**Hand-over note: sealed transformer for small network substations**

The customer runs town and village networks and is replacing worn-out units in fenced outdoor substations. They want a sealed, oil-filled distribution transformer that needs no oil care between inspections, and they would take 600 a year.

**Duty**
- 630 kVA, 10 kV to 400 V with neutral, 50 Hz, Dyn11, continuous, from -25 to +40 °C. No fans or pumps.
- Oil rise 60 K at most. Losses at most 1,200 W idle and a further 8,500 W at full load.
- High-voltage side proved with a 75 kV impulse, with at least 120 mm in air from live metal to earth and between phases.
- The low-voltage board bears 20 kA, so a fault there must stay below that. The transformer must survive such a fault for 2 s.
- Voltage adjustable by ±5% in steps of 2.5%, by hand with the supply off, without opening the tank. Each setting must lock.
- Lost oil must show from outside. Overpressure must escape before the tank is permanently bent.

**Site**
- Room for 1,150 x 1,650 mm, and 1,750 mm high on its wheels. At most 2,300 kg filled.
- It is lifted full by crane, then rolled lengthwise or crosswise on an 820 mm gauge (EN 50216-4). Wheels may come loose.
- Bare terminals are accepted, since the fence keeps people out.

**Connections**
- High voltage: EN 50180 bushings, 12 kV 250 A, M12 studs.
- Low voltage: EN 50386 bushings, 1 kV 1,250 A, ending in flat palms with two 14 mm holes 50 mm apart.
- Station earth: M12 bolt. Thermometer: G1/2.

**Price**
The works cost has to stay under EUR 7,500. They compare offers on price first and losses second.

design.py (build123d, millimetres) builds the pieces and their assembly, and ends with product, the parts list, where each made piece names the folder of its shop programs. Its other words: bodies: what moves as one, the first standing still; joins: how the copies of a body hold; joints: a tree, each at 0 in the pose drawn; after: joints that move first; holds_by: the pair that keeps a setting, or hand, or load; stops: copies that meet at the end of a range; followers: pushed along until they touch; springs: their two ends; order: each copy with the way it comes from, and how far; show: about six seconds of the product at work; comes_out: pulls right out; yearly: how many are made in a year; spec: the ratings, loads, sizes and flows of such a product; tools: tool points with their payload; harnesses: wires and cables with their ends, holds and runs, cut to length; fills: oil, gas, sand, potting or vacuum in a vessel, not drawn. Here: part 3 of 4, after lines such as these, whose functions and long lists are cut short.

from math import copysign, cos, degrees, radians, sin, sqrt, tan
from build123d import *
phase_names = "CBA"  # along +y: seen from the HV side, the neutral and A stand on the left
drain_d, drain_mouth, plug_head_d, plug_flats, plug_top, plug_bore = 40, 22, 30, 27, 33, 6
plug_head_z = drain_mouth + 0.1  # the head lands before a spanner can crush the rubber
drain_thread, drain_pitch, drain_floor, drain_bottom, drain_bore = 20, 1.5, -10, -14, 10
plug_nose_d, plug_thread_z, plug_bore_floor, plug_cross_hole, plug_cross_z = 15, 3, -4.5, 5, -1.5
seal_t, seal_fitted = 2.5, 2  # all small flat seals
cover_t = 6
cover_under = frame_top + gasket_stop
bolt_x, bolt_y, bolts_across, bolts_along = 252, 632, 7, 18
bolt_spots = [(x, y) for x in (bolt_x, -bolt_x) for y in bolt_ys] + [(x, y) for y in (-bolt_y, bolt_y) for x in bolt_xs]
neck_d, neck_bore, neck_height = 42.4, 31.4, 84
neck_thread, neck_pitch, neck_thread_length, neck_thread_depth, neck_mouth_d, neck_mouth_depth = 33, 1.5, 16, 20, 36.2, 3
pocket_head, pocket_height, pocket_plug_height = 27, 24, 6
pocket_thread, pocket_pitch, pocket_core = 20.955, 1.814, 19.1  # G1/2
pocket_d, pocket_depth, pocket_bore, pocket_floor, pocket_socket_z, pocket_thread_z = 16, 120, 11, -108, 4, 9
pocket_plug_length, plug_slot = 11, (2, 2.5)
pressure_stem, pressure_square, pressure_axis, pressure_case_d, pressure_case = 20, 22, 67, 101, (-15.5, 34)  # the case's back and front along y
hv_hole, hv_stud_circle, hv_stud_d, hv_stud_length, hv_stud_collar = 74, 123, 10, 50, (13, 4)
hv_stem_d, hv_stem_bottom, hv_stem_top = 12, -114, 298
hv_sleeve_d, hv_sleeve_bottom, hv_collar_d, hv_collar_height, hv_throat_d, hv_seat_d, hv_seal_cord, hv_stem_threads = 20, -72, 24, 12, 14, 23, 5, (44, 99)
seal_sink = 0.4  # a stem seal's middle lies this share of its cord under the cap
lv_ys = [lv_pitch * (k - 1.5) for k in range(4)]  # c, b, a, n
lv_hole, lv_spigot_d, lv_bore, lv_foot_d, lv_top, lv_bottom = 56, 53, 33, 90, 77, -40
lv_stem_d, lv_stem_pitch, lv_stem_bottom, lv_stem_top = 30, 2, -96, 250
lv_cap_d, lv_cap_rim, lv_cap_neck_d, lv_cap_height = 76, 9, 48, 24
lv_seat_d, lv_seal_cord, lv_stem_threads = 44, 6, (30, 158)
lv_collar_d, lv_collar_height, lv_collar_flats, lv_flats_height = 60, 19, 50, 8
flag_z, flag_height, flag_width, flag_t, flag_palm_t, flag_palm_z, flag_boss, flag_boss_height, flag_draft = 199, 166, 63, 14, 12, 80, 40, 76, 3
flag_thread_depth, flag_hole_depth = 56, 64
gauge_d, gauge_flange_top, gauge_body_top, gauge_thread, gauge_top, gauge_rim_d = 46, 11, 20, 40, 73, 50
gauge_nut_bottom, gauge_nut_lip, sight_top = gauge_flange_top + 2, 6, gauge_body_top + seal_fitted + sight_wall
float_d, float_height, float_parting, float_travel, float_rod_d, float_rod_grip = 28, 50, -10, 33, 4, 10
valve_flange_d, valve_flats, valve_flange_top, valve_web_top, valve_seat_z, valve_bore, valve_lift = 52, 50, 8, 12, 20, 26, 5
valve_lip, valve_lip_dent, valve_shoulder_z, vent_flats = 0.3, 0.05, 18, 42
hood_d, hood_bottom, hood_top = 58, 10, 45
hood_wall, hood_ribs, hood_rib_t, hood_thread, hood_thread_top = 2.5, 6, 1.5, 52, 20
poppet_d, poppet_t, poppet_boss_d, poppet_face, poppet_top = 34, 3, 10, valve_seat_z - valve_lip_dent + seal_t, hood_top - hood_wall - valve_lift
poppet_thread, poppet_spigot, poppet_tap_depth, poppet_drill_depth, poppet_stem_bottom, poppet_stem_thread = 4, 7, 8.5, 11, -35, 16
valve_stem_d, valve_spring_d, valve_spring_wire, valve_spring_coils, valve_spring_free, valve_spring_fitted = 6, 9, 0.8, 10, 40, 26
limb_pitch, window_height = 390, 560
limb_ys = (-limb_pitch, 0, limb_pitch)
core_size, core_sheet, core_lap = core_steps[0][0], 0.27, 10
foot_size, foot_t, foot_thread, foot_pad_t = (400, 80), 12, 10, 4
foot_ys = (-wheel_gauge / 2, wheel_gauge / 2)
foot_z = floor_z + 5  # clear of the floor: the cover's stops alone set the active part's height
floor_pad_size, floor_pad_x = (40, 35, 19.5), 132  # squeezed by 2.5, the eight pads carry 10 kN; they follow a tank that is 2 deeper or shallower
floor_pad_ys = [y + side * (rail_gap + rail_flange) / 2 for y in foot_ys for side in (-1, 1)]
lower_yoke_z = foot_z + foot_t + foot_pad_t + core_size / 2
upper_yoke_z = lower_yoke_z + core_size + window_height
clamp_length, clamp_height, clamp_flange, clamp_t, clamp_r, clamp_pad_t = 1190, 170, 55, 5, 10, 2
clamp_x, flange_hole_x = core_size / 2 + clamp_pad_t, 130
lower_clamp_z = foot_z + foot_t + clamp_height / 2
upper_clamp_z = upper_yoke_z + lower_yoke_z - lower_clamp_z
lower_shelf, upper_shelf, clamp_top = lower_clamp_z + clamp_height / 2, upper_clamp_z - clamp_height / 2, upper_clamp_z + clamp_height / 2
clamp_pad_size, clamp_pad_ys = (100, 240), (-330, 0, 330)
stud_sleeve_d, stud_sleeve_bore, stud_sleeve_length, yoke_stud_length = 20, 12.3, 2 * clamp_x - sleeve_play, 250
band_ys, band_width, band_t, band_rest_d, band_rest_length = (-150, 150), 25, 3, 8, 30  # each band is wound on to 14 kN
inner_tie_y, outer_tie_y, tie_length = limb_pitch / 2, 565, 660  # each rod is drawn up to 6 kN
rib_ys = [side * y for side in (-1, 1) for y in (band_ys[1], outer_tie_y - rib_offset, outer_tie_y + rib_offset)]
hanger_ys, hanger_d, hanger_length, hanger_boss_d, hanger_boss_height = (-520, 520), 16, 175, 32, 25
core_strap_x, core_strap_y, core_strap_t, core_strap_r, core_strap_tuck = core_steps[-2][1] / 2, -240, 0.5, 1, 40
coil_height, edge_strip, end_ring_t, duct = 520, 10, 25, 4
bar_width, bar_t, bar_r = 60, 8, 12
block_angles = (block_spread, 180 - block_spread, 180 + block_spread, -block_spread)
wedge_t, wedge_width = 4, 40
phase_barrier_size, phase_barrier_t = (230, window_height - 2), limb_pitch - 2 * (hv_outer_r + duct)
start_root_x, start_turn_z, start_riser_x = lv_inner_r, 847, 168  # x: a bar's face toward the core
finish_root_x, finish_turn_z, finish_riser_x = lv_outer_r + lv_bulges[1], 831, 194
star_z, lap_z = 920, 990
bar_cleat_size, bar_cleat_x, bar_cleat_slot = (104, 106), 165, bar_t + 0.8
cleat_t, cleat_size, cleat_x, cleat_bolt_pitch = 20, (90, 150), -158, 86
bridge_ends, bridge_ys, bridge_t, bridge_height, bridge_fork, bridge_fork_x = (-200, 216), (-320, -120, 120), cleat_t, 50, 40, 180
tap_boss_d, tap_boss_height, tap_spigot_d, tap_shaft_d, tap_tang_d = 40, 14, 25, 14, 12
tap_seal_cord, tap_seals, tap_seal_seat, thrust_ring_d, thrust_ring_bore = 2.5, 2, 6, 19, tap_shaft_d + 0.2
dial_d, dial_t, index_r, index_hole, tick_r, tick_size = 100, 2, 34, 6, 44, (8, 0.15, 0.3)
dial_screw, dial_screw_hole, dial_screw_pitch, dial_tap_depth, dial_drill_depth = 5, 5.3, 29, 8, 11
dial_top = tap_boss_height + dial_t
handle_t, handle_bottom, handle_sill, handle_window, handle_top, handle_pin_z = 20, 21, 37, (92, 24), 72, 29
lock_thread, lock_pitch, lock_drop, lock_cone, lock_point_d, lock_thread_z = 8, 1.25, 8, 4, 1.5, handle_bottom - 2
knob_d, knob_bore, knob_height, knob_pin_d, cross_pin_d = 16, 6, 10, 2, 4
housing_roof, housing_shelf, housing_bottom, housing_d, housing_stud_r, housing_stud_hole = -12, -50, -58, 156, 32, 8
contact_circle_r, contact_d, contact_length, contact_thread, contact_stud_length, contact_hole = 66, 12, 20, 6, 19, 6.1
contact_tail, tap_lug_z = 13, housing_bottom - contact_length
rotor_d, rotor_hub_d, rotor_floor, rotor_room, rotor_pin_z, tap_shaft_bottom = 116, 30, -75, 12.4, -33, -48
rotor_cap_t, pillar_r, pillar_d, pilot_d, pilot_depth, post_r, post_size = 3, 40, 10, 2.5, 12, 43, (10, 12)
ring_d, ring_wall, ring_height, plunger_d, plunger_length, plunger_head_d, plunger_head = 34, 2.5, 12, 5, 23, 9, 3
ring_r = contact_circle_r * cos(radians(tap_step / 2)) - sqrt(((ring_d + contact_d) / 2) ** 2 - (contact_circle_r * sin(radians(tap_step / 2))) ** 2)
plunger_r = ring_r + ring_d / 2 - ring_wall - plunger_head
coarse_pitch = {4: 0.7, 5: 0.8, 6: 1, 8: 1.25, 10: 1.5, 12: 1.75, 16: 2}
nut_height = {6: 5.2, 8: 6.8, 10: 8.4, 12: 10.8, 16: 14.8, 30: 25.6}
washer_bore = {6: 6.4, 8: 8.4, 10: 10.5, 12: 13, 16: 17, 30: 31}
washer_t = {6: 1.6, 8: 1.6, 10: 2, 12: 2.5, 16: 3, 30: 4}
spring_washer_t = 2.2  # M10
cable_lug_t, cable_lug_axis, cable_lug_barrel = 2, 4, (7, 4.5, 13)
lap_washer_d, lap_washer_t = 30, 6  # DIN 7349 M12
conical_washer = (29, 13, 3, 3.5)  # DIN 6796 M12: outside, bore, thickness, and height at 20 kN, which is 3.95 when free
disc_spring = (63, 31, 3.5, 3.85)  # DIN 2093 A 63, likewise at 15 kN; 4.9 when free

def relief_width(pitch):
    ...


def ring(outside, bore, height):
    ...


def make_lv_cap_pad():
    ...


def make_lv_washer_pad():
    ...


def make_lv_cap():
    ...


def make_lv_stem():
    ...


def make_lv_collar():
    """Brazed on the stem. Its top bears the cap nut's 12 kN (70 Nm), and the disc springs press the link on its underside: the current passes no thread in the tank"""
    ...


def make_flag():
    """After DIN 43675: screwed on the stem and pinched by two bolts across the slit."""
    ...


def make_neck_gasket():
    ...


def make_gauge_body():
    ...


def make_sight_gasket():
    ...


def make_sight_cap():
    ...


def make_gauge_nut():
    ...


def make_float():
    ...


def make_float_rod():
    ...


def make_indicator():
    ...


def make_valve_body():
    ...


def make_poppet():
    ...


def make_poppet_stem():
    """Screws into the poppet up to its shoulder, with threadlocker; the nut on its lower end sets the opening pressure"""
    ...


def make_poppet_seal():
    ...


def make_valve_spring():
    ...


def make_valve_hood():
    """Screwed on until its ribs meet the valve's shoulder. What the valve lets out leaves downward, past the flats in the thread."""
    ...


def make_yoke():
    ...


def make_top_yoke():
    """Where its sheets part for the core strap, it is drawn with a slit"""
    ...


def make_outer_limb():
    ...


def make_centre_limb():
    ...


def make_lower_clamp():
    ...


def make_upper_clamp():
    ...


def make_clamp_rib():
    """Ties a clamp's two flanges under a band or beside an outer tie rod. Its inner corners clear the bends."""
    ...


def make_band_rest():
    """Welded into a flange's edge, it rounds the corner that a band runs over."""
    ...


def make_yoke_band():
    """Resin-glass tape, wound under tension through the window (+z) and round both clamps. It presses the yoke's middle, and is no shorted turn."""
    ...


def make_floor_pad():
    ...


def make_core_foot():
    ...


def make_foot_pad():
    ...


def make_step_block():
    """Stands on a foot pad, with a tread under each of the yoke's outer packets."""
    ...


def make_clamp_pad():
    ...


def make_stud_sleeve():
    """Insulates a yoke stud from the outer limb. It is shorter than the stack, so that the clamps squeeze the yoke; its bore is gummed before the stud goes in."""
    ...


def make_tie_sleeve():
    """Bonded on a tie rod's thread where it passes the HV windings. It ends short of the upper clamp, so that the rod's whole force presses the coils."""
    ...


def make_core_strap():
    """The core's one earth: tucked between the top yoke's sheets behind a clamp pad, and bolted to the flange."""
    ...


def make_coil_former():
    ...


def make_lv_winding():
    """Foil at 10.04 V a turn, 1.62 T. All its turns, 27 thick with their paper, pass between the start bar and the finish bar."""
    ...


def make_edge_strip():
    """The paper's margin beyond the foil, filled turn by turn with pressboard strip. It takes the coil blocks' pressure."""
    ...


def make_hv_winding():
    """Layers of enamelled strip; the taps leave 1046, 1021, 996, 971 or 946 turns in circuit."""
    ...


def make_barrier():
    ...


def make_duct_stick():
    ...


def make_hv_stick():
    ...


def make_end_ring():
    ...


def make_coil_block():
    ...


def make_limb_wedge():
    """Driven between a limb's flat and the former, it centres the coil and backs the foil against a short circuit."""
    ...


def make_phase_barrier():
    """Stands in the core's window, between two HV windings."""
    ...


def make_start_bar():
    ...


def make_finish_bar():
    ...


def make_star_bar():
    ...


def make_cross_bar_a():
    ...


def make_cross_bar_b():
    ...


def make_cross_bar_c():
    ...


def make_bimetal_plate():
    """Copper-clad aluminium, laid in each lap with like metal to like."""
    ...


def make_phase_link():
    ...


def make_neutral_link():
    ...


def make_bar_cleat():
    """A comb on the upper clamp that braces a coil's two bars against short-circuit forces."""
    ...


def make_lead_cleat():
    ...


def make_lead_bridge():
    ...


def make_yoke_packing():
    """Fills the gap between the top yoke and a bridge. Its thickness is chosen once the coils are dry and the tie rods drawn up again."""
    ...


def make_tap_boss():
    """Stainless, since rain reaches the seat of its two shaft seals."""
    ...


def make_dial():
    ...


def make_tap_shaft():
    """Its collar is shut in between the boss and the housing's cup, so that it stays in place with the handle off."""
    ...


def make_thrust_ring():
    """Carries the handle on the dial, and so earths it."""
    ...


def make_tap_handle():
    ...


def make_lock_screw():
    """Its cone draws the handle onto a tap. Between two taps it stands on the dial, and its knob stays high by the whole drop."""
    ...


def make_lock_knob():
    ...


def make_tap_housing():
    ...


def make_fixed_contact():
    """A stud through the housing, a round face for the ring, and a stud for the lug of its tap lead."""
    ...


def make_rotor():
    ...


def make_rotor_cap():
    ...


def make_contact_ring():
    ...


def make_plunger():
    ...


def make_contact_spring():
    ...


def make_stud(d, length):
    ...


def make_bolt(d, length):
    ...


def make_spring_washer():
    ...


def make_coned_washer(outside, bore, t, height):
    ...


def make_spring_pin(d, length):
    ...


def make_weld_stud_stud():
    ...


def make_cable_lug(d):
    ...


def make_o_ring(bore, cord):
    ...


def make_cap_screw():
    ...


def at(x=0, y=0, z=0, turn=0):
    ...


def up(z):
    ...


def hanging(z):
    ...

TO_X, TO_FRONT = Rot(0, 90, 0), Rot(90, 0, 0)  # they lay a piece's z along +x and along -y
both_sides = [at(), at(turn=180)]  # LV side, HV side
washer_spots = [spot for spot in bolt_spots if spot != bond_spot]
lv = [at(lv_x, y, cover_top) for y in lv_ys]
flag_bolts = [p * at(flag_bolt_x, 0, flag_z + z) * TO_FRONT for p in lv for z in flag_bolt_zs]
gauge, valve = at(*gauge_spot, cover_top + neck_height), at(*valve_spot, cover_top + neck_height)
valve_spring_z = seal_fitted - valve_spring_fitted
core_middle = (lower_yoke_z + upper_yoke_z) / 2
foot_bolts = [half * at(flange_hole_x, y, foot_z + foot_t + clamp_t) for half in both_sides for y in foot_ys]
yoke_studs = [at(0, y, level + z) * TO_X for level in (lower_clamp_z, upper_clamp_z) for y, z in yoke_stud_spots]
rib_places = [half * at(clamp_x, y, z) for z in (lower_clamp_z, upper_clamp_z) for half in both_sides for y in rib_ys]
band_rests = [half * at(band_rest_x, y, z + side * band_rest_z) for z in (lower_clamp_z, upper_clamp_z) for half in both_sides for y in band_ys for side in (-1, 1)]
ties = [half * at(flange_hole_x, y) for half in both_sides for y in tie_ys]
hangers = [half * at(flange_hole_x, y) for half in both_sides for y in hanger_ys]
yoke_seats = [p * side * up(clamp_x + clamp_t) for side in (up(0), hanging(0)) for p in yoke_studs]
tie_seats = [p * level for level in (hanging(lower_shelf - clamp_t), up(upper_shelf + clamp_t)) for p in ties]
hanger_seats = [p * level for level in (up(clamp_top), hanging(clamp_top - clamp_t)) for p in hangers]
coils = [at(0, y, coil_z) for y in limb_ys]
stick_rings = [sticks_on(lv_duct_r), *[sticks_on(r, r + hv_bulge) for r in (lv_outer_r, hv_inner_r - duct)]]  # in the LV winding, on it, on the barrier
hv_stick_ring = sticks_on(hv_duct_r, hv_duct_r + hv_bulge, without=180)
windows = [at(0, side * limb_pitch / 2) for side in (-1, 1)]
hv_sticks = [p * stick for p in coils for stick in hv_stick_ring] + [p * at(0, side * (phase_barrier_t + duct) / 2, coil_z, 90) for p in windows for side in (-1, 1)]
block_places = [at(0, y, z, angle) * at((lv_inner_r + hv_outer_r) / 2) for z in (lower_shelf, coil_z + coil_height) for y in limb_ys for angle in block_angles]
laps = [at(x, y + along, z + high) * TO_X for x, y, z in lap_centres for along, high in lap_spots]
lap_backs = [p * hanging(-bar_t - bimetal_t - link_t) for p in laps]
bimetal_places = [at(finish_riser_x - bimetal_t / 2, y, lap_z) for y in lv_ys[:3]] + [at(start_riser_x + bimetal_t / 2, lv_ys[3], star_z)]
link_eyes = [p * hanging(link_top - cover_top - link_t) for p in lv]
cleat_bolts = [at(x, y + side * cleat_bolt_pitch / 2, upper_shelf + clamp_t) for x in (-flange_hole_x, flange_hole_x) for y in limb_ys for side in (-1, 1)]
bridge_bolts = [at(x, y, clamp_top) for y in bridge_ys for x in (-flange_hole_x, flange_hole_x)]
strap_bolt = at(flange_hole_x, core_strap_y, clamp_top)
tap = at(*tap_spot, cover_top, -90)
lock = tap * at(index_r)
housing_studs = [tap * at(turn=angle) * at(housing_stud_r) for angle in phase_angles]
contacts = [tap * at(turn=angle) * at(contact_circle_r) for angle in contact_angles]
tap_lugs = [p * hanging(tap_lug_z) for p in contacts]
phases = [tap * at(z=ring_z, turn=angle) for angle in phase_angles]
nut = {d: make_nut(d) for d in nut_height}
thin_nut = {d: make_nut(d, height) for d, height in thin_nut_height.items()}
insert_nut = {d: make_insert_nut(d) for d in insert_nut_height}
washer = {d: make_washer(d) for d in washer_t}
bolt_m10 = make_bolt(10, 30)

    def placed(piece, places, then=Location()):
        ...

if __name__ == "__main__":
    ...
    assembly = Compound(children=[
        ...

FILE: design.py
        *placed(make_lv_stem(), lv, up(lv_stem_bottom)),  # LV stem
        *placed(make_lv_collar(), lv, up(lv_bottom - lv_collar_height)),  # LV collar
        *placed(make_o_ring(lv_stem_d, lv_seal_cord), lv, up(lv_top - seal_sink * lv_seal_cord)),  # LV seal
        *placed(make_lv_cap_pad(), lv, hanging(lv_top)),  # LV cap pad
        *placed(make_lv_cap(), lv, up(lv_top)),  # LV cap
        *placed(nut[30], lv, at(z=lv_top + lv_cap_height, turn=10)),  # LV cap nut
        *placed(make_lv_washer_pad(), lv, up(lv_bottom)),  # LV washer pad
        *placed(washer[30], link_eyes),  # LV washer
        *placed(make_coned_washer(*disc_spring), [p * side(washer_t[30] + disc_spring[3]) for side in (hanging, up) for p in link_eyes]),  # LV disc spring
        *placed(thin_nut[30], link_eyes, up(washer_t[30] + 2 * disc_spring[3])),  # LV inner nut
        *placed(make_flag(), lv, up(flag_z)),  # Flag
        *placed(bolt_m10, flag_bolts, hanging(-flag_t / 2 - washer_t[10])),  # Flag bolt
        *placed(washer[10], [p * side for side in (hanging(-flag_t / 2), up(flag_t / 2)) for p in flag_bolts]),  # Flag washer
        *placed(nut[10], flag_bolts, up(flag_t / 2 + washer_t[10])),  # Flag nut

        *placed(make_neck_gasket(), [gauge, valve]),  # Neck gasket
        gauge * make_gauge_body(),  # Gauge body-1
        gauge * up(gauge_body_top) * make_sight_gasket(),  # Sight gasket-1
        gauge * up(gauge_body_top + seal_fitted) * make_sight_cap(),  # Sight cap-1
        gauge * make_gauge_nut(),  # Gauge nut-1
        gauge * up(-neck_thread_length) * make_float(),  # Float-1
        gauge * up(-neck_thread_length - 2 * float_rod_grip) * make_float_rod(),  # Float rod-1
        gauge * up(gauge_body_top + float_travel) * make_indicator(),  # Indicator-1
        valve * make_valve_body(),  # Valve body-1
        valve * make_poppet(),  # Poppet-1
        valve * make_poppet_stem(),  # Poppet stem-1
        valve * hanging(poppet_face) * make_poppet_seal(),  # Poppet seal-1
        valve * up(valve_spring_z) * make_valve_spring(),  # Valve spring-1
        valve * hanging(valve_spring_z) * washer[6],  # Valve washer-1
        valve * hanging(valve_spring_z - washer_t[6]) * insert_nut[6],  # Valve nut-1
        valve * make_valve_hood(),  # Valve hood-1

        *placed(make_floor_pad(), [half * at(floor_pad_x, y) for half in both_sides for y in floor_pad_ys], hanging(foot_z + foot_t)),  # Floor pad
        *placed(make_core_foot(), [at(0, y, foot_z) for y in foot_ys]),  # Core foot
        *placed(make_foot_pad(), [at(0, y, foot_z + foot_t) for y in foot_ys]),  # Foot pad
        *placed(make_step_block(), [at(0, y, foot_z + foot_t + foot_pad_t) * half for y in foot_ys for half in both_sides]),  # Step block
        *placed(washer[10], foot_bolts),  # Foot washer
        *placed(make_spring_washer(), foot_bolts, up(washer_t[10])),  # Foot spring washer
        *placed(make_bolt(10, 20), foot_bolts, up(washer_t[10] + spring_washer_t)),  # Foot bolt
        up(lower_yoke_z) * make_yoke(),  # Yoke-1
        up(upper_yoke_z) * make_top_yoke(),  # Top yoke-1
        *placed(make_outer_limb(), both_sides, at(0, limb_pitch, core_middle)),  # Outer limb
        up(core_middle) * make_centre_limb(),  # Centre limb-1
        *placed(make_clamp_pad(), [half * at(core_size / 2, y, z) * TO_X for z in (lower_yoke_z, upper_yoke_z) for half in both_sides for y in clamp_pad_ys]),  # Clamp pad
        *placed(make_lower_clamp(), both_sides, at(clamp_x, 0, lower_clamp_z)),  # Lower clamp
        *placed(make_upper_clamp(), both_sides, at(clamp_x, 0, upper_clamp_z)),  # Upper clamp
        *placed(make_clamp_rib(), rib_places),  # Clamp rib
        *placed(make_band_rest(), band_rests),  # Band rest
        *placed(make_yoke_band(), [at(0, y) * level for level in (up(lower_clamp_z), hanging(upper_clamp_z)) for y in band_ys]),  # Yoke band
        *placed(make_stud(12, yoke_stud_length), yoke_studs, up(yoke_stud_length / 2)),  # Yoke stud
        *placed(make_stud_sleeve(), yoke_studs, up(-stud_sleeve_length / 2)),  # Stud sleeve
        *placed(washer[12], yoke_seats),  # Yoke washer
        *placed(nut[12], yoke_seats, up(washer_t[12])),  # Yoke nut
        *placed(thin_nut[12], yoke_seats, up(washer_t[12] + nut_height[12])),  # Yoke lock nut
        *placed(make_stud(12, tie_length), ties, up((lower_shelf + upper_shelf + tie_length) / 2)),  # Tie rod
        *placed(make_tie_sleeve(), ties, up(lower_shelf)),  # Tie sleeve
        *placed(washer[12], tie_seats),  # Tie washer
        *placed(nut[12], tie_seats, up(washer_t[12])),  # Tie nut
        *placed(thin_nut[12], tie_seats, up(washer_t[12] + nut_height[12])),  # Tie lock nut
        *placed(make_stud(16, hanger_length), hangers, up(cover_under - 2)),  # Hanger
        *placed(washer[16], hanger_seats),  # Hanger washer
        *placed(nut[16], hanger_seats, up(washer_t[16])),  # Hanger nut
        *placed(thin_nut[16], hanger_seats[len(hangers):], up(washer_t[16] + nut_height[16])),  # Hanger lock nut
        at(0, core_strap_y, clamp_top) * make_core_strap(),  # Core strap-1
        strap_bolt * up(core_strap_t) * washer[8],  # Strap washer-1
        strap_bolt * up(core_strap_t + washer_t[8]) * make_bolt(8, 20),  # Strap bolt-1
        strap_bolt * hanging(-clamp_t) * insert_nut[8],  # Strap nut-1

        *placed(make_coil_former(), coils),  # Coil former
        *placed(make_lv_winding(), coils, up(edge_strip)),  # LV winding
        *placed(make_edge_strip(), [p * up(z) for z in (0, coil_height - edge_strip) for p in coils]),  # Edge strip
        *placed(make_start_bar(), coils),  # Start bar
        *placed(make_finish_bar(), coils),  # Finish bar
        *placed(make_barrier(), coils),  # Barrier
        *placed(make_hv_winding(), coils, up(end_ring_t)),  # HV winding
        *placed(make_duct_stick(), [p * stick for p in coils for sticks in stick_rings for stick in sticks]),  # Duct stick
        *placed(make_hv_stick(), hv_sticks, up(end_ring_t)),  # HV stick
        *placed(make_end_ring(), [p * up(z) for z in (0, coil_height - end_ring_t) for p in coils]),  # End ring
        *placed(make_coil_block(), block_places),  # Coil block
        *placed(make_limb_wedge(), [p * flat for p in coils for flat in PolarLocations((core_size + wedge_t) / 2, 4)]),  # Limb wedge
        *placed(make_phase_barrier(), windows, at(0, phase_barrier_t / 2, lower_yoke_z + (core_size + phase_barrier_size[1]) / 2) * TO_FRONT),  # Phase barrier
        at(start_riser_x - bar_t / 2, 0, star_z) * make_star_bar(),  # Star bar-1
        at(finish_riser_x + bar_t / 2, 0, lap_z) * make_cross_bar_a(),  # Cross bar a-1
        at(finish_riser_x + bar_t / 2, 0, lap_z) * make_cross_bar_b(),  # Cross bar b-1
        at(finish_riser_x + bar_t / 2, 0, lap_z) * make_cross_bar_c(),  # Cross bar c-1
        *placed(make_phase_link(), [at(0, y) for y in lv_ys[:3]]),  # Phase link
        at(0, lv_ys[3]) * make_neutral_link(),  # Neutral link-1
        *placed(make_bimetal_plate(), bimetal_places),  # Bimetal plate
        *placed(make_bolt(12, 45), laps, up(lap_washer_t)),  # Lap bolt
        *placed(ring(lap_washer_d, washer_bore[12], lap_washer_t), laps + lap_backs),  # Lap washer
        *placed(make_coned_washer(*conical_washer), lap_backs, up(lap_washer_t)),  # Lap spring washer
        *placed(nut[12], lap_backs, up(lap_washer_t + conical_washer[3])),  # Lap nut
        *placed(make_lead_cleat(), [at(cleat_x, y, upper_shelf + clamp_t) for y in limb_ys]),  # Lead cleat
        *placed(make_bar_cleat(), [at(bar_cleat_x, y, upper_shelf + clamp_t) for y in limb_ys]),  # Bar cleat
        *placed(washer[8], cleat_bolts, up(cleat_t)),  # Cleat washer
        *placed(make_bolt(8, 40), cleat_bolts, up(cleat_t + washer_t[8])),  # Cleat bolt
        *placed(insert_nut[8], cleat_bolts, hanging(-clamp_t)),  # Cleat nut
        *placed(make_yoke_packing(), [at(0, y) for y in bridge_ys], hanging(clamp_top)),  # Yoke packing
        *placed(make_lead_bridge(), [at(0, y + bridge_t / 2, clamp_top) * TO_FRONT for y in bridge_ys]),  # Lead bridge
        *placed(washer[8], bridge_bolts, up(bridge_height)),  # Bridge washer
        *placed(make_bolt(8, 70), bridge_bolts, up(bridge_height + washer_t[8])),  # Bridge bolt
        *placed(insert_nut[8], bridge_bolts, hanging(-clamp_t)),  # Bridge nut

        tap * make_tap_boss(),  # Tap boss-1
        *placed(make_o_ring(tap_shaft_d, tap_seal_cord), [tap * up(tap_boss_height - tap_seal_seat * (1 - (k + 0.5) / tap_seals)) for k in range(tap_seals)]),  # Shaft seal
        tap * up(tap_boss_height) * make_dial(),  # Dial-1
        *placed(make_bolt(5, 8), [tap * p for p in GridLocations(0, dial_screw_pitch, 1, 2)], up(dial_top)),  # Dial screw
        tap * make_tap_shaft(),  # Tap shaft-1
        tap * up(dial_top) * make_thrust_ring(),  # Thrust ring-1
        tap * make_tap_handle(),  # Tap handle-1
        tap * up(handle_pin_z) * TO_FRONT * up(handle_t / 2) * make_spring_pin(cross_pin_d, handle_t),  # Handle pin-1
        tap * at(-index_r, 0, handle_pin_z, 90) * make_spring_pin(cross_pin_d, 16),  # Stop pin-1
        lock * make_lock_screw(),  # Lock screw-1
        lock * up(handle_sill) * make_lock_knob(),  # Lock knob-1
        lock * up(handle_sill + knob_height / 2) * TO_FRONT * up(knob_d / 2) * make_spring_pin(knob_pin_d, knob_d),  # Knob pin-1
        tap * make_tap_housing(),  # Tap housing-1
        *placed(make_weld_stud_stud(), housing_studs, hanging(-cover_t)),  # Housing stud
        *placed(washer[6], housing_studs, hanging(housing_roof)),  # Housing washer
        *placed(insert_nut[6], housing_studs, hanging(housing_roof - washer_t[6])),  # Housing nut
        *placed(make_fixed_contact(), contacts, up(housing_bottom)),  # Fixed contact
        *placed(washer[6], contacts, up(housing_shelf)),  # Contact washer
        *placed(insert_nut[6], contacts, up(housing_shelf + washer_t[6])),  # Contact nut
        *placed(make_cable_lug(6), tap_lugs),  # Tap lug
        *placed(washer[6], tap_lugs, up(cable_lug_t)),  # Tap lug washer
        *placed(insert_nut[6], tap_lugs, up(cable_lug_t + washer_t[6])),  # Tap lug nut
        tap * make_rotor(),  # Rotor-1
        tap * up(rotor_pin_z) * TO_FRONT * up(rotor_hub_d / 2) * make_spring_pin(cross_pin_d, rotor_hub_d),  # Rotor pin-1
        tap * up(rotor_floor + rotor_room) * make_rotor_cap(),  # Rotor cap-1
        *placed(make_cap_screw(), [tap * p for p in PolarLocations(pillar_r, 3, 60)], up(rotor_floor + rotor_room + rotor_cap_t)),  # Cap screw
        *placed(make_contact_ring(), phases, at(ring_r, 0, -ring_height / 2)),  # Contact ring
        *placed(make_plunger(), phases, at(plunger_r) * TO_X),  # Plunger
        *placed(make_contact_spring(), phases, at(post_r) * TO_X),  # Contact spring
    ])


# ======== Product


def each(name, last, first=1):
    return [f"{name}-{k}" for k in range(first, last + 1)]


def batch(name, size, number):
    """The number-th run of size copies."""
    return each(name, size * number, size * (number - 1) + 1)


def duct_sticks(coil, layer):
    """The copies of one of a coil's rings of sticks."""
    counts = [len(sticks) for sticks in stick_rings]
    return batch("Duct stick", sum(counts), coil)[sum(counts[:layer]):][:counts[layer]]


def point(place):
    return list(place.position)


def way(place):
    return list(place.z_axis.direction)


def thread(male, d, pitch, start, end, x=0):
    return {"male": male, "d": d, "pitch": pitch, "from": [x, 0, start], "to": [x, 0, end]}


def both_ends(d, pitch, length, threads):
    return [thread(True, d, pitch, 0, threads[0]), thread(True, d, pitch, length, length - threads[1])]


def made(material, finish, *names, **more):
    return {name: {"folder": name.lower().replace(" ", "_"), "material": material, "finish": finish, **more} for name in names}


def bought(what, *names, **more):
    return {name: {"bought": what, "finish": "zinc steel", **more} for name in names}


def joined(how, copies, to):
    return [[copy, to, how] for copy in copies]


def put(copies, side=(0, 0, 1), travel=60):
    return {"put": [copies] if isinstance(copies, str) else copies, "from": list(side), "travel": travel}


def in_turn(side, travel, *steps):
    return [put(copies, side, travel) for copies in steps]


def wound(copy):
    return {"put": [copy], "in_place": "wound"}


def tucked(copies, lift, side, reach):
    """Comes in from the side, then along its own axis."""
    return {"put": copies, "path": [[0, 0, lift], [reach * v for v in side]]}


ABOVE, BELOW, LV_SIDE, HV_SIDE, FRONT, BACK = (0, 0, 1), (0, 0, -1), (1, 0, 0), (-1, 0, 0), (0, -1, 0), (0, 1, 0)
STEEL, STRONG_STEEL, TANK_PAINT, COVER_PAINT, PRIMER, BOARD = "mild steel S235", "structural steel S355", "#6b808a paint", "#bcc6cd paint", "#8a3b2a paint", "#b98a55 plastic"
BRASS = {"material": "brass C360", "finish": "brass"}
NITRILE = {"material": "rubber NBR", "finish": "black rubber"}
PIN = {"material": "spring steel", "finish": "blackened steel"}  # under oil only
OUTDOOR_PIN = {"material": "stainless spring steel 301", "finish": "stainless steel"}
INTO_NECK = thread(True, neck_thread, neck_pitch, -neck_thread_length, -neck_mouth_depth - relief_width(neck_pitch))

pieces = {
    **made(STEEL, TANK_PAINT, "Base rail", "Wheel plate", "Pan", "Pan end", "Drain end", "Floor pin", "Side knee", "End knee", "Pan ledge", "Side rod", "End rod",
           "Side frame", "End frame", "Side wall", "End wall", "Corner post", "Frame gusset", "Side stop", "End stop", "Earth lug", "Earth tag", "Plate holder"),
    **made("aluminium 5052-H32", "#b4bf90 paint", "Rating plate"),
    **made(STEEL, TANK_PAINT, "Drain body", threads=[thread(False, drain_thread, drain_pitch, drain_mouth, 0)]),
    **made("free-cutting steel 11SMnPb30", TANK_PAINT, "Drain plug", threads=[thread(True, drain_thread, drain_pitch, plug_thread_z, plug_head_z - relief_width(drain_pitch))]),
    **made(STRONG_STEEL, COVER_PAINT, "Cover", "Lifting lug"),
    **made(STEEL, COVER_PAINT, "Hanger boss", threads=[thread(False, hanger_d, coarse_pitch[hanger_d], hanger_boss_height, 0)]),
    **made("stainless steel 304", COVER_PAINT, "Cover insert", "Tap boss"),
    **made(STEEL, COVER_PAINT, "Neck", threads=[thread(False, neck_thread, neck_pitch, neck_height - neck_mouth_depth, neck_height - neck_thread_depth)]),
    **made(STEEL, COVER_PAINT, "Thermometer pocket", threads=[thread(False, pocket_thread, pocket_pitch, pocket_height, pocket_thread_z)]),
    **made(STEEL, COVER_PAINT, "Pressure boss", threads=[thread(False, pocket_thread, pocket_pitch, pocket_height, 0)]),
    **made("brass C360", "nickel", "Pocket plug", threads=[thread(True, pocket_thread, pocket_pitch, -pocket_plug_length, -relief_width(pocket_pitch))]),
    **made("rubber NBR", "black rubber", "Cover gasket", "HV gasket", "LV gasket", "Neck gasket", "Sight gasket", "Poppet seal", "Drain seat", "Floor pad"),  # all rubber is drawn unsqueezed
    **made("porcelain", "white plastic", "HV porcelain", "LV porcelain", "LV inner porcelain"),
    **made("aramid paper", "#a9b0a6 plastic", "HV cushion", "HV cap pad", "LV cap pad"),  # weatherproof aramid jointing, bound with nitrile
    **made("pressboard", BOARD, "HV collar pad", "LV washer pad", "LV cushion", "Foot pad", "Clamp pad", "Yoke packing", "Duct stick", "HV stick", "Phase barrier"),
    **made(STRONG_STEEL, "zinc steel", "HV clamp"),
    **made(STEEL, "zinc steel", "HV spacer"),
    **made("brass C360", "brass", "HV collar", "LV collar", "Lock knob", "Plunger"),
    **made("copper ETP", "silver", "Contact ring"),

    **made("brass C360", "brass", "HV stem", threads=both_ends(hv_stem_d, coarse_pitch[hv_stem_d], hv_stem_top - hv_stem_bottom, hv_stem_threads)),
    **made("brass C360", "silver", "Fixed contact", threads=[
        thread(True, contact_thread, coarse_pitch[contact_thread], contact_stud_length, relief_width(coarse_pitch[contact_thread])),
        thread(True, contact_thread, coarse_pitch[contact_thread], -contact_length - contact_tail, -contact_length - relief_width(coarse_pitch[contact_thread]))]),
    **made("brass C360", "nickel", "HV cap", "LV cap"),
    **made("copper ETP", "copper", "LV stem", threads=both_ends(lv_stem_d, lv_stem_pitch, lv_stem_top - lv_stem_bottom, lv_stem_threads)),
    **made("brass CW617N", "brass", "Flag", threads=[thread(False, lv_stem_d, lv_stem_pitch, 0, flag_thread_depth)]),
    **made("brass C360", "brass", "Gauge body", threads=[INTO_NECK, thread(True, gauge_thread, neck_pitch, gauge_body_top, gauge_flange_top + relief_width(neck_pitch))]),
    **made("brass C360", "brass", "Gauge nut", threads=[thread(False, gauge_thread, neck_pitch, gauge_nut_bottom, sight_top - relief_width(neck_pitch))]),
    **made("PA6", "clear", "Sight cap"),  # clear amorphous polyamide, which bears hot oil
    **made("foam", "black plastic", "Float"),  # closed-cell nitrile
    **made("aluminium 6061-T6", "aluminium", "Float rod"),
    **made("PA6", "#d8502a plastic", "Indicator"),
    **made("brass C360", "brass", "Valve body", threads=[INTO_NECK, thread(True, hood_thread, neck_pitch, valve_shoulder_z, valve_flange_top + relief_width(neck_pitch))]),
    **made("brass C360", "brass", "Poppet", threads=[thread(False, poppet_thread, coarse_pitch[poppet_thread], poppet_face, poppet_face + poppet_tap_depth)]),
    **made("brass C360", "brass", "Poppet stem", threads=[
        thread(True, valve_stem_d, coarse_pitch[valve_stem_d], poppet_stem_bottom, poppet_stem_bottom + poppet_stem_thread),
        thread(True, poppet_thread, coarse_pitch[poppet_thread], poppet_face + poppet_spigot, poppet_face + relief_width(coarse_pitch[poppet_thread]))]),
    **made("PA6", "black plastic", "Valve hood", threads=[thread(False, hood_thread, neck_pitch, hood_bottom, hood_thread_top)]),
    **made("spring steel", "steel", "Valve spring", "Contact spring"),
    **made("grain-oriented electrical steel", "steel", "Yoke", "Top yoke", "Outer limb", "Centre limb"),
    **made(STRONG_STEEL, PRIMER, "Lower clamp", "Upper clamp", "Clamp rib"),
    **made(STEEL, PRIMER, "Core foot", "Band rest"),
    **made("copper ETP", "tin", "Core strap", "Bonding strap"),
    **made("laminated busbar copper", "copper", "Phase link", "Neutral link", "Bimetal plate"),
    **made("insulation winding", BOARD, "Coil former", "Edge strip", "Barrier", "HV sleeve", "Stud sleeve", "Tie sleeve"),
    **made("insulation winding", "#ddd6b8 plastic", "Yoke band"),
    **made("aluminium winding", "aluminium", "LV winding"),
    **made("aluminium winding", "#a8642e plastic", "HV winding"),
    **made("aluminium 1350", "aluminium", "Start bar", "Finish bar", "Star bar", "Cross bar a", "Cross bar b", "Cross bar c"),
    **made("laminated pressboard", BOARD, "End ring"),
    **made("densified wood", "beech", "Step block", "Coil block", "Limb wedge", "Bar cleat", "Lead cleat", "Lead bridge"),
    **made("stainless steel 304", "stainless steel", "Dial", "Tap shaft", "Thrust ring"),
    **made("aluminium 6061-T6", "aluminium", "Tap handle", threads=[thread(False, lock_thread, lock_pitch, handle_bottom, handle_sill, index_r)]),
    **made("stainless steel 304", "stainless steel", "Lock screw", threads=[thread(True, lock_thread, lock_pitch, lock_thread_z, handle_sill)]),
    **made("BMC", "#6b3a24 plastic", "Tap housing", "Rotor"),
    **made("G10 laminate", "#9aa56a plastic", "Rotor cap"),
    **bought("ISO4017 M10x30", "Cover bolt", "Flag bolt"),
    **bought("ISO4017 M12x45", "Lap bolt"),
    **bought("thick washer M12, DIN 7349, 13 x 30 x 6", "Lap washer", material="zinc steel", grams=27),
    **bought("conical spring washer M12, DIN 6796, 13 x 29 x 3", "Lap spring washer", grams=12, **PIN),
    **bought("disc spring DIN 2093 A 63, 63 x 31 x 3.5, 15 kN", "LV disc spring", grams=65, **PIN),
    **bought("ISO7089 M10", "Cover washer", "Flag washer", "Foot washer", "HV clamp washer"),
    **bought("ISO4032 M10", "Cover nut", "Flag nut"),
    **bought("ISO7040 M10", "HV clamp nut"),
    **bought("spring lock washer M10, DIN 127 B, 10.2 x 18.1 x 2.2", "Foot spring washer", material="zinc steel", grams=2.6),
    **bought("ISO4017 M10x20", "Foot bolt"),
    **bought("weld stud M10 x 50, ISO 13918 PD, steel 4.8", "HV stud", material=STEEL, finish="steel", grams=27, threads=[thread(True, hv_stud_d, coarse_pitch[hv_stud_d], 10, hv_stud_length)]),
    **bought("ISO4017 M12x30", "Earth bolt"),
    **bought("ISO7089 M12", "Earth washer", "Yoke washer", "Tie washer"),
    **bought("ISO4032 M12", "Earth nut", "Yoke nut", "Tie nut", "Lap nut"),
    **bought("ISO4035 M12", "Yoke lock nut", "Tie lock nut"),
    **bought("ISO7089 M12", "HV terminal washer", "HV inner washer", **BRASS),
    **bought("ISO4032 M12", "HV cap nut", "HV terminal nut", "HV inner nut", **BRASS),
    **bought("ISO4035 M12", "HV lock nut", **BRASS),
    **bought("tubular cable lug 10 mm2 M12", "Cable lug", material="copper ETP", finish="tin", grams=7),
    **bought("tubular cable lug 10 mm2 M6", "Tap lug", material="copper ETP", finish="tin", grams=5),
    **bought("ISO4032 M30x2", "LV cap nut", **BRASS),
    **bought("ISO4035 M30x2", "LV inner nut", **BRASS),
    **bought("ISO7089 M30", "LV washer", **BRASS),
    **bought(f"ROD M12x{yoke_stud_length}", "Yoke stud"),
    **bought(f"ROD M12x{tie_length}", "Tie rod"),
    **bought(f"ROD M16x{hanger_length}", "Hanger", material="bolt steel 23MnB4"),  # grade 8.8
    **bought("ISO7089 M16", "Hanger washer"),
    **bought("ISO4032 M16", "Hanger nut"),
    **bought("ISO4035 M16", "Hanger lock nut"),
    **bought("ISO4017 M8x20", "Strap bolt"),
    **bought("ISO4017 M8x40", "Cleat bolt"),
    **bought("ISO4017 M8x70", "Bridge bolt"),
    **bought("ISO7089 M8", "Cleat washer", "Bridge washer", "Strap washer"),
    **bought("ISO7040 M8", "Strap nut", "Cleat nut", "Bridge nut"),
    **bought("ISO7089 M6", "Valve washer", "Housing washer", "Contact washer", "Tap lug washer"),
    **bought("ISO7040 M6", "Valve nut", "Housing nut", "Contact nut", "Tap lug nut"),
    **bought("ISO4017 M5x8", "Dial screw", material="stainless steel 304", finish="stainless steel"),  # set in threadlocker
    **bought("TAPPING 2.9x13", "Cap screw"),
    **bought("pressure gauge EN 837-1, 100 mm, -1 to +0.6 bar, class 1.0, G1/2 B from below, case with a vent that shuts", "Pressure gauge", material="stainless steel 304", finish="stainless steel", grams=600,
             threads=[thread(True, pocket_thread, pocket_pitch, -pressure_stem, -relief_width(pocket_pitch))]),  # set in thread sealant; its vent stays open in service, and must shed rain
    **bought("slotted spring pin ISO 8752 4 x 16, heavy duty, stainless", "Stop pin", grams=0.9, **OUTDOOR_PIN),
    **bought(f"ORING {tap_shaft_d}x{tap_seal_cord}", "Shaft seal", **NITRILE),
    **bought(f"ORING {hv_stem_d}x{hv_seal_cord}", "HV seal", **NITRILE),
    **bought(f"ORING {lv_stem_d}x{lv_seal_cord}", "LV seal", **NITRILE),
    **bought("weld stud M6 x 16, ISO 13918 PT, steel 4.8, copper plated", "Housing stud", material=STEEL, finish="copper plated steel", grams=3, threads=[thread(True, 6, 1, 2, 16)]),
    **bought("slotted spring pin ISO 8752 4 x 20, heavy duty, stainless", "Handle pin", grams=1.2, **OUTDOOR_PIN),
    **bought("slotted spring pin ISO 8752 4 x 30, heavy duty, 11.24 kN", "Rotor pin", grams=1.8, **PIN),
    **bought("slotted spring pin ISO 8752 2 x 16, heavy duty, stainless", "Knob pin", grams=0.25, **OUTDOOR_PIN),
    **bought("blind rivet 3 x 6, dome, aluminium, grip 1.5 to 3.5", "Rivet", material="aluminium AlMg3.5", finish="aluminium", grams=0.13, set=True),
    **bought("blind rivet 3 x 6, dome, aluminium, grip 1.5 to 3.5", "Rivet mandrel", material="mild steel", grams=0.17),
}

barrier_sticks = each("HV stick", len(hv_sticks), 3 * len(hv_stick_ring) + 1)
cross_bars = [f"Cross bar {name.lower()}-1" for name in phase_names]
clamps = each("Lower clamp", 2) + each("Upper clamp", 2)
joins = [
    # Tank: oil-tight MAG seams
    *joined("weld", each("Base rail", 4) + each("Floor pin", 4) + each("Side wall", 2) + ["Pan end-1", "Drain end-1", "Earth lug-1", "Earth tag-1"], "Pan-1"),
    *[join for pair in (1, 2) for rail in batch("Base rail", 2, pair) for join in joined("weld", batch("Wheel plate", 4, pair), rail)],
    *joined("weld", each("Side knee", 8) + each("End knee", 4), "Pan-1"),
    *[join for k in (1, 2) for join in joined("weld", ["Pan-1", "Pan end-1", "Drain end-1"] + batch("Side knee", 4, k), f"Pan ledge-{k}")],
    *joined("weld", ["Drain body-1", "End wall-1"] + batch("End knee", 2, 1), "Drain end-1"),
    *joined("weld", ["End wall-2"] + batch("End knee", 2, 2), "Pan end-1"),
    ["Plate holder-1", "End wall-1", "weld"],
    *[join for k in (1, 2) for join in (
        *joined("weld", batch("Side rod", 2, k) + [f"Side frame-{k}"], f"Side wall-{k}"),
        *joined("weld", batch("End rod", 2, k) + [f"End frame-{k}"], f"End wall-{k}"),
        *joined("weld", each("End frame", 2) + [f"Side stop-{k}"], f"Side frame-{k}"),
        [f"End stop-{k}", f"End frame-{k}", "weld"])],
    *[join for k, (side, end) in enumerate(((1, 2), (2, 2), (2, 1), (1, 1)), 1) for join in (
        *joined("weld", ["Pan-1", "Drain end-1" if end == 1 else "Pan end-1", f"Side wall-{side}", f"End wall-{end}"], f"Corner post-{k}"),
        *joined("weld", [f"Corner post-{k}", f"Side frame-{side}", f"End frame-{end}"], f"Frame gusset-{k}"))],
    # Cover: MAG seams; the HV studs are drawn-arc welded, the housing's by tip ignition
    *joined("weld", ["Cover insert-1", "Thermometer pocket-1", "Pressure boss-1", "Tap boss-1"] + each("Lifting lug", 4) + each("Neck", 2) + each("Hanger boss", 4)
            + each("HV stud", 12) + each("Housing stud", 3), "Cover-1"),
    *[[f"{side} collar-{k}", f"{side} stem-{k}", "solder"] for side, count in (("HV", 3), ("LV", 4)) for k in range(1, count + 1)],  # silver brazed with a torch
    *[[f"HV sleeve-{k}", f"HV stem-{k}", "glue"] for k in (1, 2, 3)],
    # Yoke clamps: MAG fillets
    *[join for k, clamp in enumerate(clamps, 1) for join in joined("weld", batch("Clamp rib", len(rib_ys), k) + batch("Band rest", 2 * len(band_ys), k), clamp)],
    *[join for k, yoke in enumerate(("Yoke-1", "Top yoke-1"), 1) for join in joined("glue", batch("Yoke band", len(band_ys), k), yoke)],  # by the tape's resin, as it cures
    # Coils: the bars are TIG welded to the foil; resin-patterned paper bonds the rest when it is baked
    # Star bar and cross bars are TIG welded on the built core, with a copper chill on each lead bar and the coils covered
    *[join for k in (1, 2, 3) for join in (
        *joined("weld", [f"Start bar-{k}", f"Finish bar-{k}"], f"LV winding-{k}"),
        [f"Start bar-{k}", "Star bar-1", "weld"],
        [cross_bars[k - 1], f"Finish bar-{k}", "weld"],
        *joined("glue", [f"Coil former-{k}", f"Edge strip-{k}", f"Edge strip-{k + 3}"] + duct_sticks(k, 0) + duct_sticks(k, 1)[:-2], f"LV winding-{k}"),
        *joined("glue", duct_sticks(k, 1) + duct_sticks(k, 2), f"Barrier-{k}"),
        *joined("glue", duct_sticks(k, 2) + batch("HV stick", len(hv_stick_ring), k) + [f"End ring-{k}", f"End ring-{k + 3}"], f"HV winding-{k}"))],
    # Pressboard and wood packings are gummed in place before the clamps are drawn up
    *[join for k in range(1, 7) for join in joined("glue", batch("Coil block", len(block_angles), k), f"End ring-{k}")],
    *[join for k, clamp in enumerate(clamps, 1) for join in joined("glue", batch("Clamp pad", 3, k), clamp)],
    *[join for k, limb in enumerate(("Outer limb-2", "Centre limb-1", "Outer limb-1"), 1) for join in joined("glue", batch("Limb wedge", 4, k), limb)],
    *[[stick, to, "glue"] for stick, window, coil in zip(barrier_sticks, (1, 1, 2, 2), (1, 2, 2, 3)) for to in (f"Phase barrier-{window}", f"HV winding-{coil}")],
    *[join for k in (1, 2) for join in joined("glue", [f"Core foot-{k}"] + batch("Step block", 2, k), f"Foot pad-{k}")],
    *[join for k in (1, 2) for join in joined("glue", batch("Floor pad", len(floor_pad_ys), k), f"Lower clamp-{k}")],
    *[[f"{sleeve}-{k}", f"{stud}-{k}", "glue"] for sleeve, stud in (("Stud sleeve", "Yoke stud"), ("Tie sleeve", "Tie rod")) for k in range(1, 9)],  # or the core's hum would chafe them
    *joined("glue", each("Yoke packing", len(bridge_ys)), "Top yoke-1"),
    *[[f"HV cushion-{k}", f"HV clamp-{k}", "glue"] for k in range(1, 7)],
    # Gauge, valves and tap changer
    *joined("glue", ["Float-1", "Indicator-1"], "Float rod-1"),
    ["Poppet seal-1", "Poppet-1", "glue"],
    ["Drain seat-1", "Drain plug-1", "snap"],
    *joined("press", ["Stop pin-1", "Handle pin-1"], "Tap handle-1"),
    *joined("press", ["Handle pin-1", "Rotor pin-1"], "Tap shaft-1"),
    ["Rotor pin-1", "Rotor-1", "press"],
    *joined("press", ["Lock knob-1", "Lock screw-1"], "Knob pin-1"),
]

tank_steps = [
    {"put": ["Pan-1"]},
    put("Drain end-1", FRONT), put("Pan end-1", BACK), put("Drain body-1", FRONT),
    *in_turn(BELOW, 100, each("Base rail", 4), each("Wheel plate", 8)),
    *in_turn(ABOVE, 140, each("Floor pin", 4), each("Side knee", 8) + each("End knee", 4), each("Pan ledge", 2), each("Corner post", 4)),
    put(["Earth lug-1", "Earth tag-1"], LV_SIDE, 300),
    put("End wall-1", FRONT), put("End wall-2", BACK), put("Side wall-1", LV_SIDE, 300), put("Side wall-2", HV_SIDE, 300),
    put(["End frame-1", *batch("End rod", 2, 1), "Plate holder-1"], FRONT, 200), put(["End frame-2", *batch("End rod", 2, 2)], BACK, 200),
    put(["Side frame-1", *batch("Side rod", 2, 1)], LV_SIDE, 300), put(["Side frame-2", *batch("Side rod", 2, 2)], HV_SIDE, 300),
    put(each("Frame gusset", 4)), put(each("Side stop", 2)), put(each("End stop", 2)),
    {"group": "plug", "steps": [{"put": ["Drain plug-1"]}, put("Drain seat-1", BACK)]}, put("@plug", FRONT, 180),
    *in_turn(BACK, 60, "Earth washer-1", "Earth bolt-1"), *in_turn(FRONT, 100, "Earth washer-2", "Earth nut-1"),
]


def coil_steps(k):
    """Wound from the former outward. Edge strips and sticks are laid in with the layers rather than after them"""
    return [
        {"put": [f"Coil former-{k}"]},
        put(f"Start bar-{k}", LV_SIDE, 120), *map(wound, (f"LV winding-{k}", f"Edge strip-{k}", f"Edge strip-{k + 3}")), put(f"Finish bar-{k}", LV_SIDE, 120),
        put(duct_sticks(k, 0) + duct_sticks(k, 1), BELOW, 540), wound(f"Barrier-{k}"),
        *in_turn(BELOW, 540, duct_sticks(k, 2), f"End ring-{k + 3}"), wound(f"HV winding-{k}"),
        *in_turn(BELOW, 540, batch("HV stick", len(hv_stick_ring), k), f"End ring-{k}"),
    ]


def clamp_group(k):
    return {"group": f"clamp {k}", "steps": [{"put": [clamps[k - 1]]}, *in_turn(LV_SIDE if k % 2 else HV_SIDE, 60, batch("Band rest", 2 * len(band_ys), k), batch("Clamp rib", len(rib_ys), k))]}


def in_channel_steps(lift, *rows, sides=(LV_SIDE, HV_SIDE)):
    """Half of each row comes into the open side of either clamp."""
    return [tucked(half, lift, side, 120) for row in rows for half, side in zip((row[:len(row) // 2], row[len(row) // 2:]), sides)]


def yoke_stud_steps(level):
    return [put(batch("Stud sleeve", 2, 2 * level - 1), FRONT, 120), put(batch("Stud sleeve", 2, 2 * level), BACK, 120),
            *in_turn(LV_SIDE, 360, batch("Yoke stud", 4, level), batch("Yoke washer", 4, level), batch("Yoke nut", 4, level), batch("Yoke lock nut", 4, level)),
            *in_turn(HV_SIDE, 120, batch("Yoke washer", 4, level + 2), batch("Yoke nut", 4, level + 2), batch("Yoke lock nut", 4, level + 2)),
            *map(wound, batch("Yoke band", len(band_ys), level))]


def hv_bushing_steps(k):
    return [
        {"put": [f"HV stem-{k}"]},
        *in_turn(BELOW, 300, f"HV collar-{k}", f"HV sleeve-{k}", f"HV inner washer-{k}", f"HV inner nut-{k}"),
        *in_turn(ABOVE, 380, f"HV collar pad-{k}", f"HV porcelain-{k}", f"HV seal-{k}", f"HV cap pad-{k}", f"HV cap-{k}", f"HV cap nut-{k}",
                 f"HV terminal nut-{k}", f"HV terminal washer-{k}", f"HV terminal washer-{k + 3}", f"HV terminal nut-{k + 3}"),
    ]


def half_ring_steps(name):
    """The halves come in under the lower shed and drop over their studs."""
    return [tucked(each(name, 6)[first::2], 30, side, 70) for first, side in enumerate((LV_SIDE, HV_SIDE))]


def under_frame_steps(copies, spots):
    rows = {side: [] for side in (LV_SIDE, HV_SIDE, FRONT, BACK)}
    for copy, (x, y) in zip(copies, spots):
        rows[LV_SIDE if x == bolt_x else HV_SIDE if x == -bolt_x else BACK if y > 0 else FRONT].append(copy)
    return [tucked(row, -22, side, 300) for side, row in rows.items()]


def lap_steps(k):
    """The nut and its washers come down behind the cross bars, beside the link; the neutral's go on over the star bar."""
    aside = (-1) ** k * (bar_width + 2)
    behind = [[-27, 0, 0], [0, aside, 0], *([[0, 0, aside], [48, 0, 0]] if k == 4 else [[20, 0, 0]]), [0, 0, 75], [80, 0, 0]]
    return [{"put": [f"Bimetal plate-{k}"], "path": [[0, aside, 0], [0, 0, 135 if k == 4 else 65], [80, 0, 0]]},
            *in_turn(LV_SIDE, 100, batch("Lap washer", 2, k), batch("Lap bolt", 2, k)),
            *[{"put": copies, "path": behind} for copies in (batch("Lap washer", 2, k + 4), batch("Lap spring washer", 2, k), batch("Lap nut", 2, k))]]


rotor_steps = [
    {"put": ["Rotor-1"]},
    *[put(f"{name}-{k}", way(place * TO_X), 40) for k, place in enumerate(phases, 1) for name in ("Contact spring", "Plunger")],
    *in_turn(ABOVE, 70, each("Contact ring", 3), "Rotor cap-1", each("Cap screw", 3)),
]
handle_steps = [
    {"put": ["Tap handle-1"]}, put("Lock knob-1", LV_SIDE), put(["Lock screw-1", "Stop pin-1"], BELOW), put("Knob pin-1", LV_SIDE),
]
cover_steps = [
    {"put": ["Cover-1"]},
    put(["Cover insert-1", "Thermometer pocket-1", "Pressure boss-1", "Tap boss-1"] + each("Lifting lug", 4) + each("Neck", 2) + each("HV stud", 12), ABOVE, 140),
    put(each("Hanger boss", 4) + each("Housing stud", 3), BELOW),
    {"group": "contact housing", "steps": [{"put": ["Tap housing-1"]}, put(each("Fixed contact", 18), BELOW), put(each("Contact washer", 18)), put(each("Contact nut", 18))]},
    {"group": "rotor", "steps": rotor_steps},
    {"group": "handle", "steps": handle_steps},
    *in_turn(BELOW, 130, "Tap shaft-1", "@contact housing", each("Housing washer", 3), each("Housing nut", 3), "@rotor"), put("Rotor pin-1", LV_SIDE, 100),
    *in_turn(ABOVE, 90, *each("Shaft seal", tap_seals), "Dial-1", each("Dial screw", 2), "Thrust ring-1", "@handle"), put("Handle pin-1", LV_SIDE),
    *[{"group": f"HV bushing {k}", "steps": hv_bushing_steps(k)} for k in (1, 2, 3)],
    *in_turn(ABOVE, 220, each("HV gasket", 3), each("HV spacer", 12), "@HV bushing 1", "@HV bushing 2", "@HV bushing 3"),
    *half_ring_steps("HV cushion"), *half_ring_steps("HV clamp"),
    *[tucked(each(name, 12)[k::4], 18, side, 60) for name in ("HV clamp washer", "HV clamp nut") for k, side in enumerate((LV_SIDE, BACK, HV_SIDE, FRONT))],
    *in_turn(ABOVE, 100, each("LV gasket", 4), each("LV porcelain", 4)),
    *[{"group": f"LV conductor {k}", "steps": [{"put": [f"LV stem-{k}"]}, put(f"LV collar-{k}", BELOW), put(f"LV washer pad-{k}", ABOVE, 300)]} for k in (1, 2, 3, 4)],
    *in_turn(BELOW, 380, each("LV cushion", 4), each("LV inner porcelain", 4), *[f"@LV conductor {k}" for k in (1, 2, 3, 4)]),
    *in_turn(ABOVE, 240, each("LV seal", 4), each("LV cap pad", 4), each("LV cap", 4), each("LV cap nut", 4)),
    put(each("Phase link", 3) + ["Neutral link-1"], BELOW),
    *[tucked(batch(name, 4, k), drop, HV_SIDE, 60) for name, k, drop in (("LV washer", 1, -32), ("LV disc spring", 1, -28), ("LV disc spring", 2, -24), ("LV inner nut", 1, -20))],
    *in_turn(BELOW, 120, each("Hanger", 4), each("Hanger nut", 4), each("Hanger washer", 4)),
]
active_part_steps = [
    {"put": ["Yoke-1"]},  # limbs and yokes are laid sheet by sheet rather than as blocks
    put(each("Outer limb", 2) + ["Centre limb-1"], ABOVE, 220),
    *map(clamp_group, (1, 2, 3, 4)),
    *in_turn(LV_SIDE, 60, batch("Clamp pad", 3, 1), "@clamp 1"), *in_turn(HV_SIDE, 60, batch("Clamp pad", 3, 2), "@clamp 2"),
    *yoke_stud_steps(1),
    *in_turn(BELOW, 80, each("Step block", 4), each("Foot pad", 2), each("Core foot", 2), each("Floor pad", 2 * len(floor_pad_ys))),
    *in_channel_steps(25, each("Foot washer", 4), each("Foot spring washer", 4), each("Foot bolt", 4)),
    put(each("Coil block", 12), ABOVE, 800),
    *[{"group": f"coil {k}", "steps": coil_steps(k)} for k in (1, 2, 3)],
    *in_turn(ABOVE, 820, "@coil 1", "@coil 2", "@coil 3", each("Limb wedge", 12) + each("Phase barrier", 2), barrier_sticks),
    *[{"group": f"sleeved rod {k}", "steps": [{"put": [f"Tie rod-{k}"]}, put(f"Tie sleeve-{k}", ABOVE, tie_length)]} for k in range(1, 9)],
    *in_turn(ABOVE, 820, batch("Coil block", 12, 2), "Top yoke-1", *[f"@sleeved rod {k}" for k in range(1, 9)], batch("Clamp pad", 6, 2), "@clamp 3", "@clamp 4", "Core strap-1"),
    *in_channel_steps(-30, each("Tie washer", 8), each("Tie nut", 8), each("Tie lock nut", 8)),
    *in_channel_steps(30, batch("Tie washer", 8, 2), batch("Tie nut", 8, 2), batch("Tie lock nut", 8, 2)),
    *yoke_stud_steps(2),  # first the coils are dried, and the tie rods drawn up again
    put("Strap washer-1"), put("Strap bolt-1"), put("Strap nut-1", BELOW, 20), put("Star bar-1", ABOVE, 160), {"put": each("Bar cleat", 3), "path": [[0, -84, 0], [120, 0, 0]]},
    put(each("Lead cleat", 3), HV_SIDE, 100), *in_channel_steps(105, each("Cleat washer", 12), each("Cleat bolt", 12), sides=(HV_SIDE, LV_SIDE)),
    put(cross_bars[0], LV_SIDE), *in_turn(ABOVE, 80, each("Yoke packing", 3), each("Lead bridge", 3), each("Bridge washer", 6), each("Bridge bolt", 6)),
    tucked(each("Cleat nut", 6) + each("Bridge nut", 6)[::2], -15, HV_SIDE, 100), tucked(batch("Cleat nut", 6, 2), -15, LV_SIDE, 100),
    {"put": each("Bridge nut", 6)[1::2], "path": [[0, 0, -15], [36, 0, 0], [0, 25, 0], [0, 0, 100]]}, tucked(cross_bars[1:], -35, LV_SIDE, 60),
    {"group": "cover", "steps": cover_steps}, put("@cover", ABOVE, 120),
    *[tucked(batch(name, 2, k), -35, side, 150) for name in ("Hanger washer", "Hanger nut") for k, side in ((3, LV_SIDE), (4, HV_SIDE))],
    *[tucked(batch("Hanger lock nut", 2, k), -20, side, 150) for k, side in ((1, LV_SIDE), (2, HV_SIDE))],
    *[step for k in (4, 3, 2, 1) for step in lap_steps(k)],
    *[tucked(batch(name, 3, k), -30, HV_SIDE, 150) for name, k in (("HV inner washer", 2), ("Cable lug", 1), ("Cable lug", 2), ("HV inner washer", 3), ("HV inner nut", 2), ("HV lock nut", 1))],
    *in_turn(BELOW, 20, each("Tap lug", 18), each("Tap lug washer", 18), each("Tap lug nut", 18)),
]
gauge_steps = [
    {"put": ["Float rod-1"]}, put("Float-1", BELOW),
    *in_turn(ABOVE, 90, "Gauge body-1", "Indicator-1"),
]
valve_steps = [
    {"put": ["Poppet-1"]}, *in_turn(BELOW, 70, "Poppet stem-1", "Poppet seal-1", "Valve body-1", "Valve spring-1", "Valve washer-1", "Valve nut-1"), put("Valve hood-1"),
]
order = [
    *tank_steps,
    put("Cover gasket-1"),
    {"group": "active part", "steps": active_part_steps}, put("@active part", ABOVE, 1150),
    put("Bonding strap-1", BACK, 140),
    *in_turn(ABOVE, 45, batch("Cover washer", len(washer_spots), 1), each("Cover bolt", len(bolt_spots))),
    *under_frame_steps(batch("Cover washer", len(washer_spots), 2), washer_spots), *under_frame_steps(each("Cover nut", len(bolt_spots)), bolt_spots),
    {"group": "level gauge", "steps": gauge_steps}, {"group": "relief valve", "steps": valve_steps},
    *in_turn(ABOVE, 100, each("Neck gasket", 2), "@level gauge", "Sight gasket-1", "Sight cap-1", "Gauge nut-1", "Pressure gauge-1"),
    *in_turn(ABOVE, 100, "@relief valve", "Pocket plug-1", each("Flag", 4)),  # first it is filled through the valve's open neck, inside a vacuum chamber: the walls bear no vacuum
    *in_turn(BACK, 45, each("Flag washer", 8), each("Flag bolt", 8)), *in_turn(FRONT, 30, batch("Flag washer", 8, 2), each("Flag nut", 8)),
    *in_turn(FRONT, 30, "Rating plate-1", each("Rivet", 4) + each("Rivet mandrel", 4)),
]
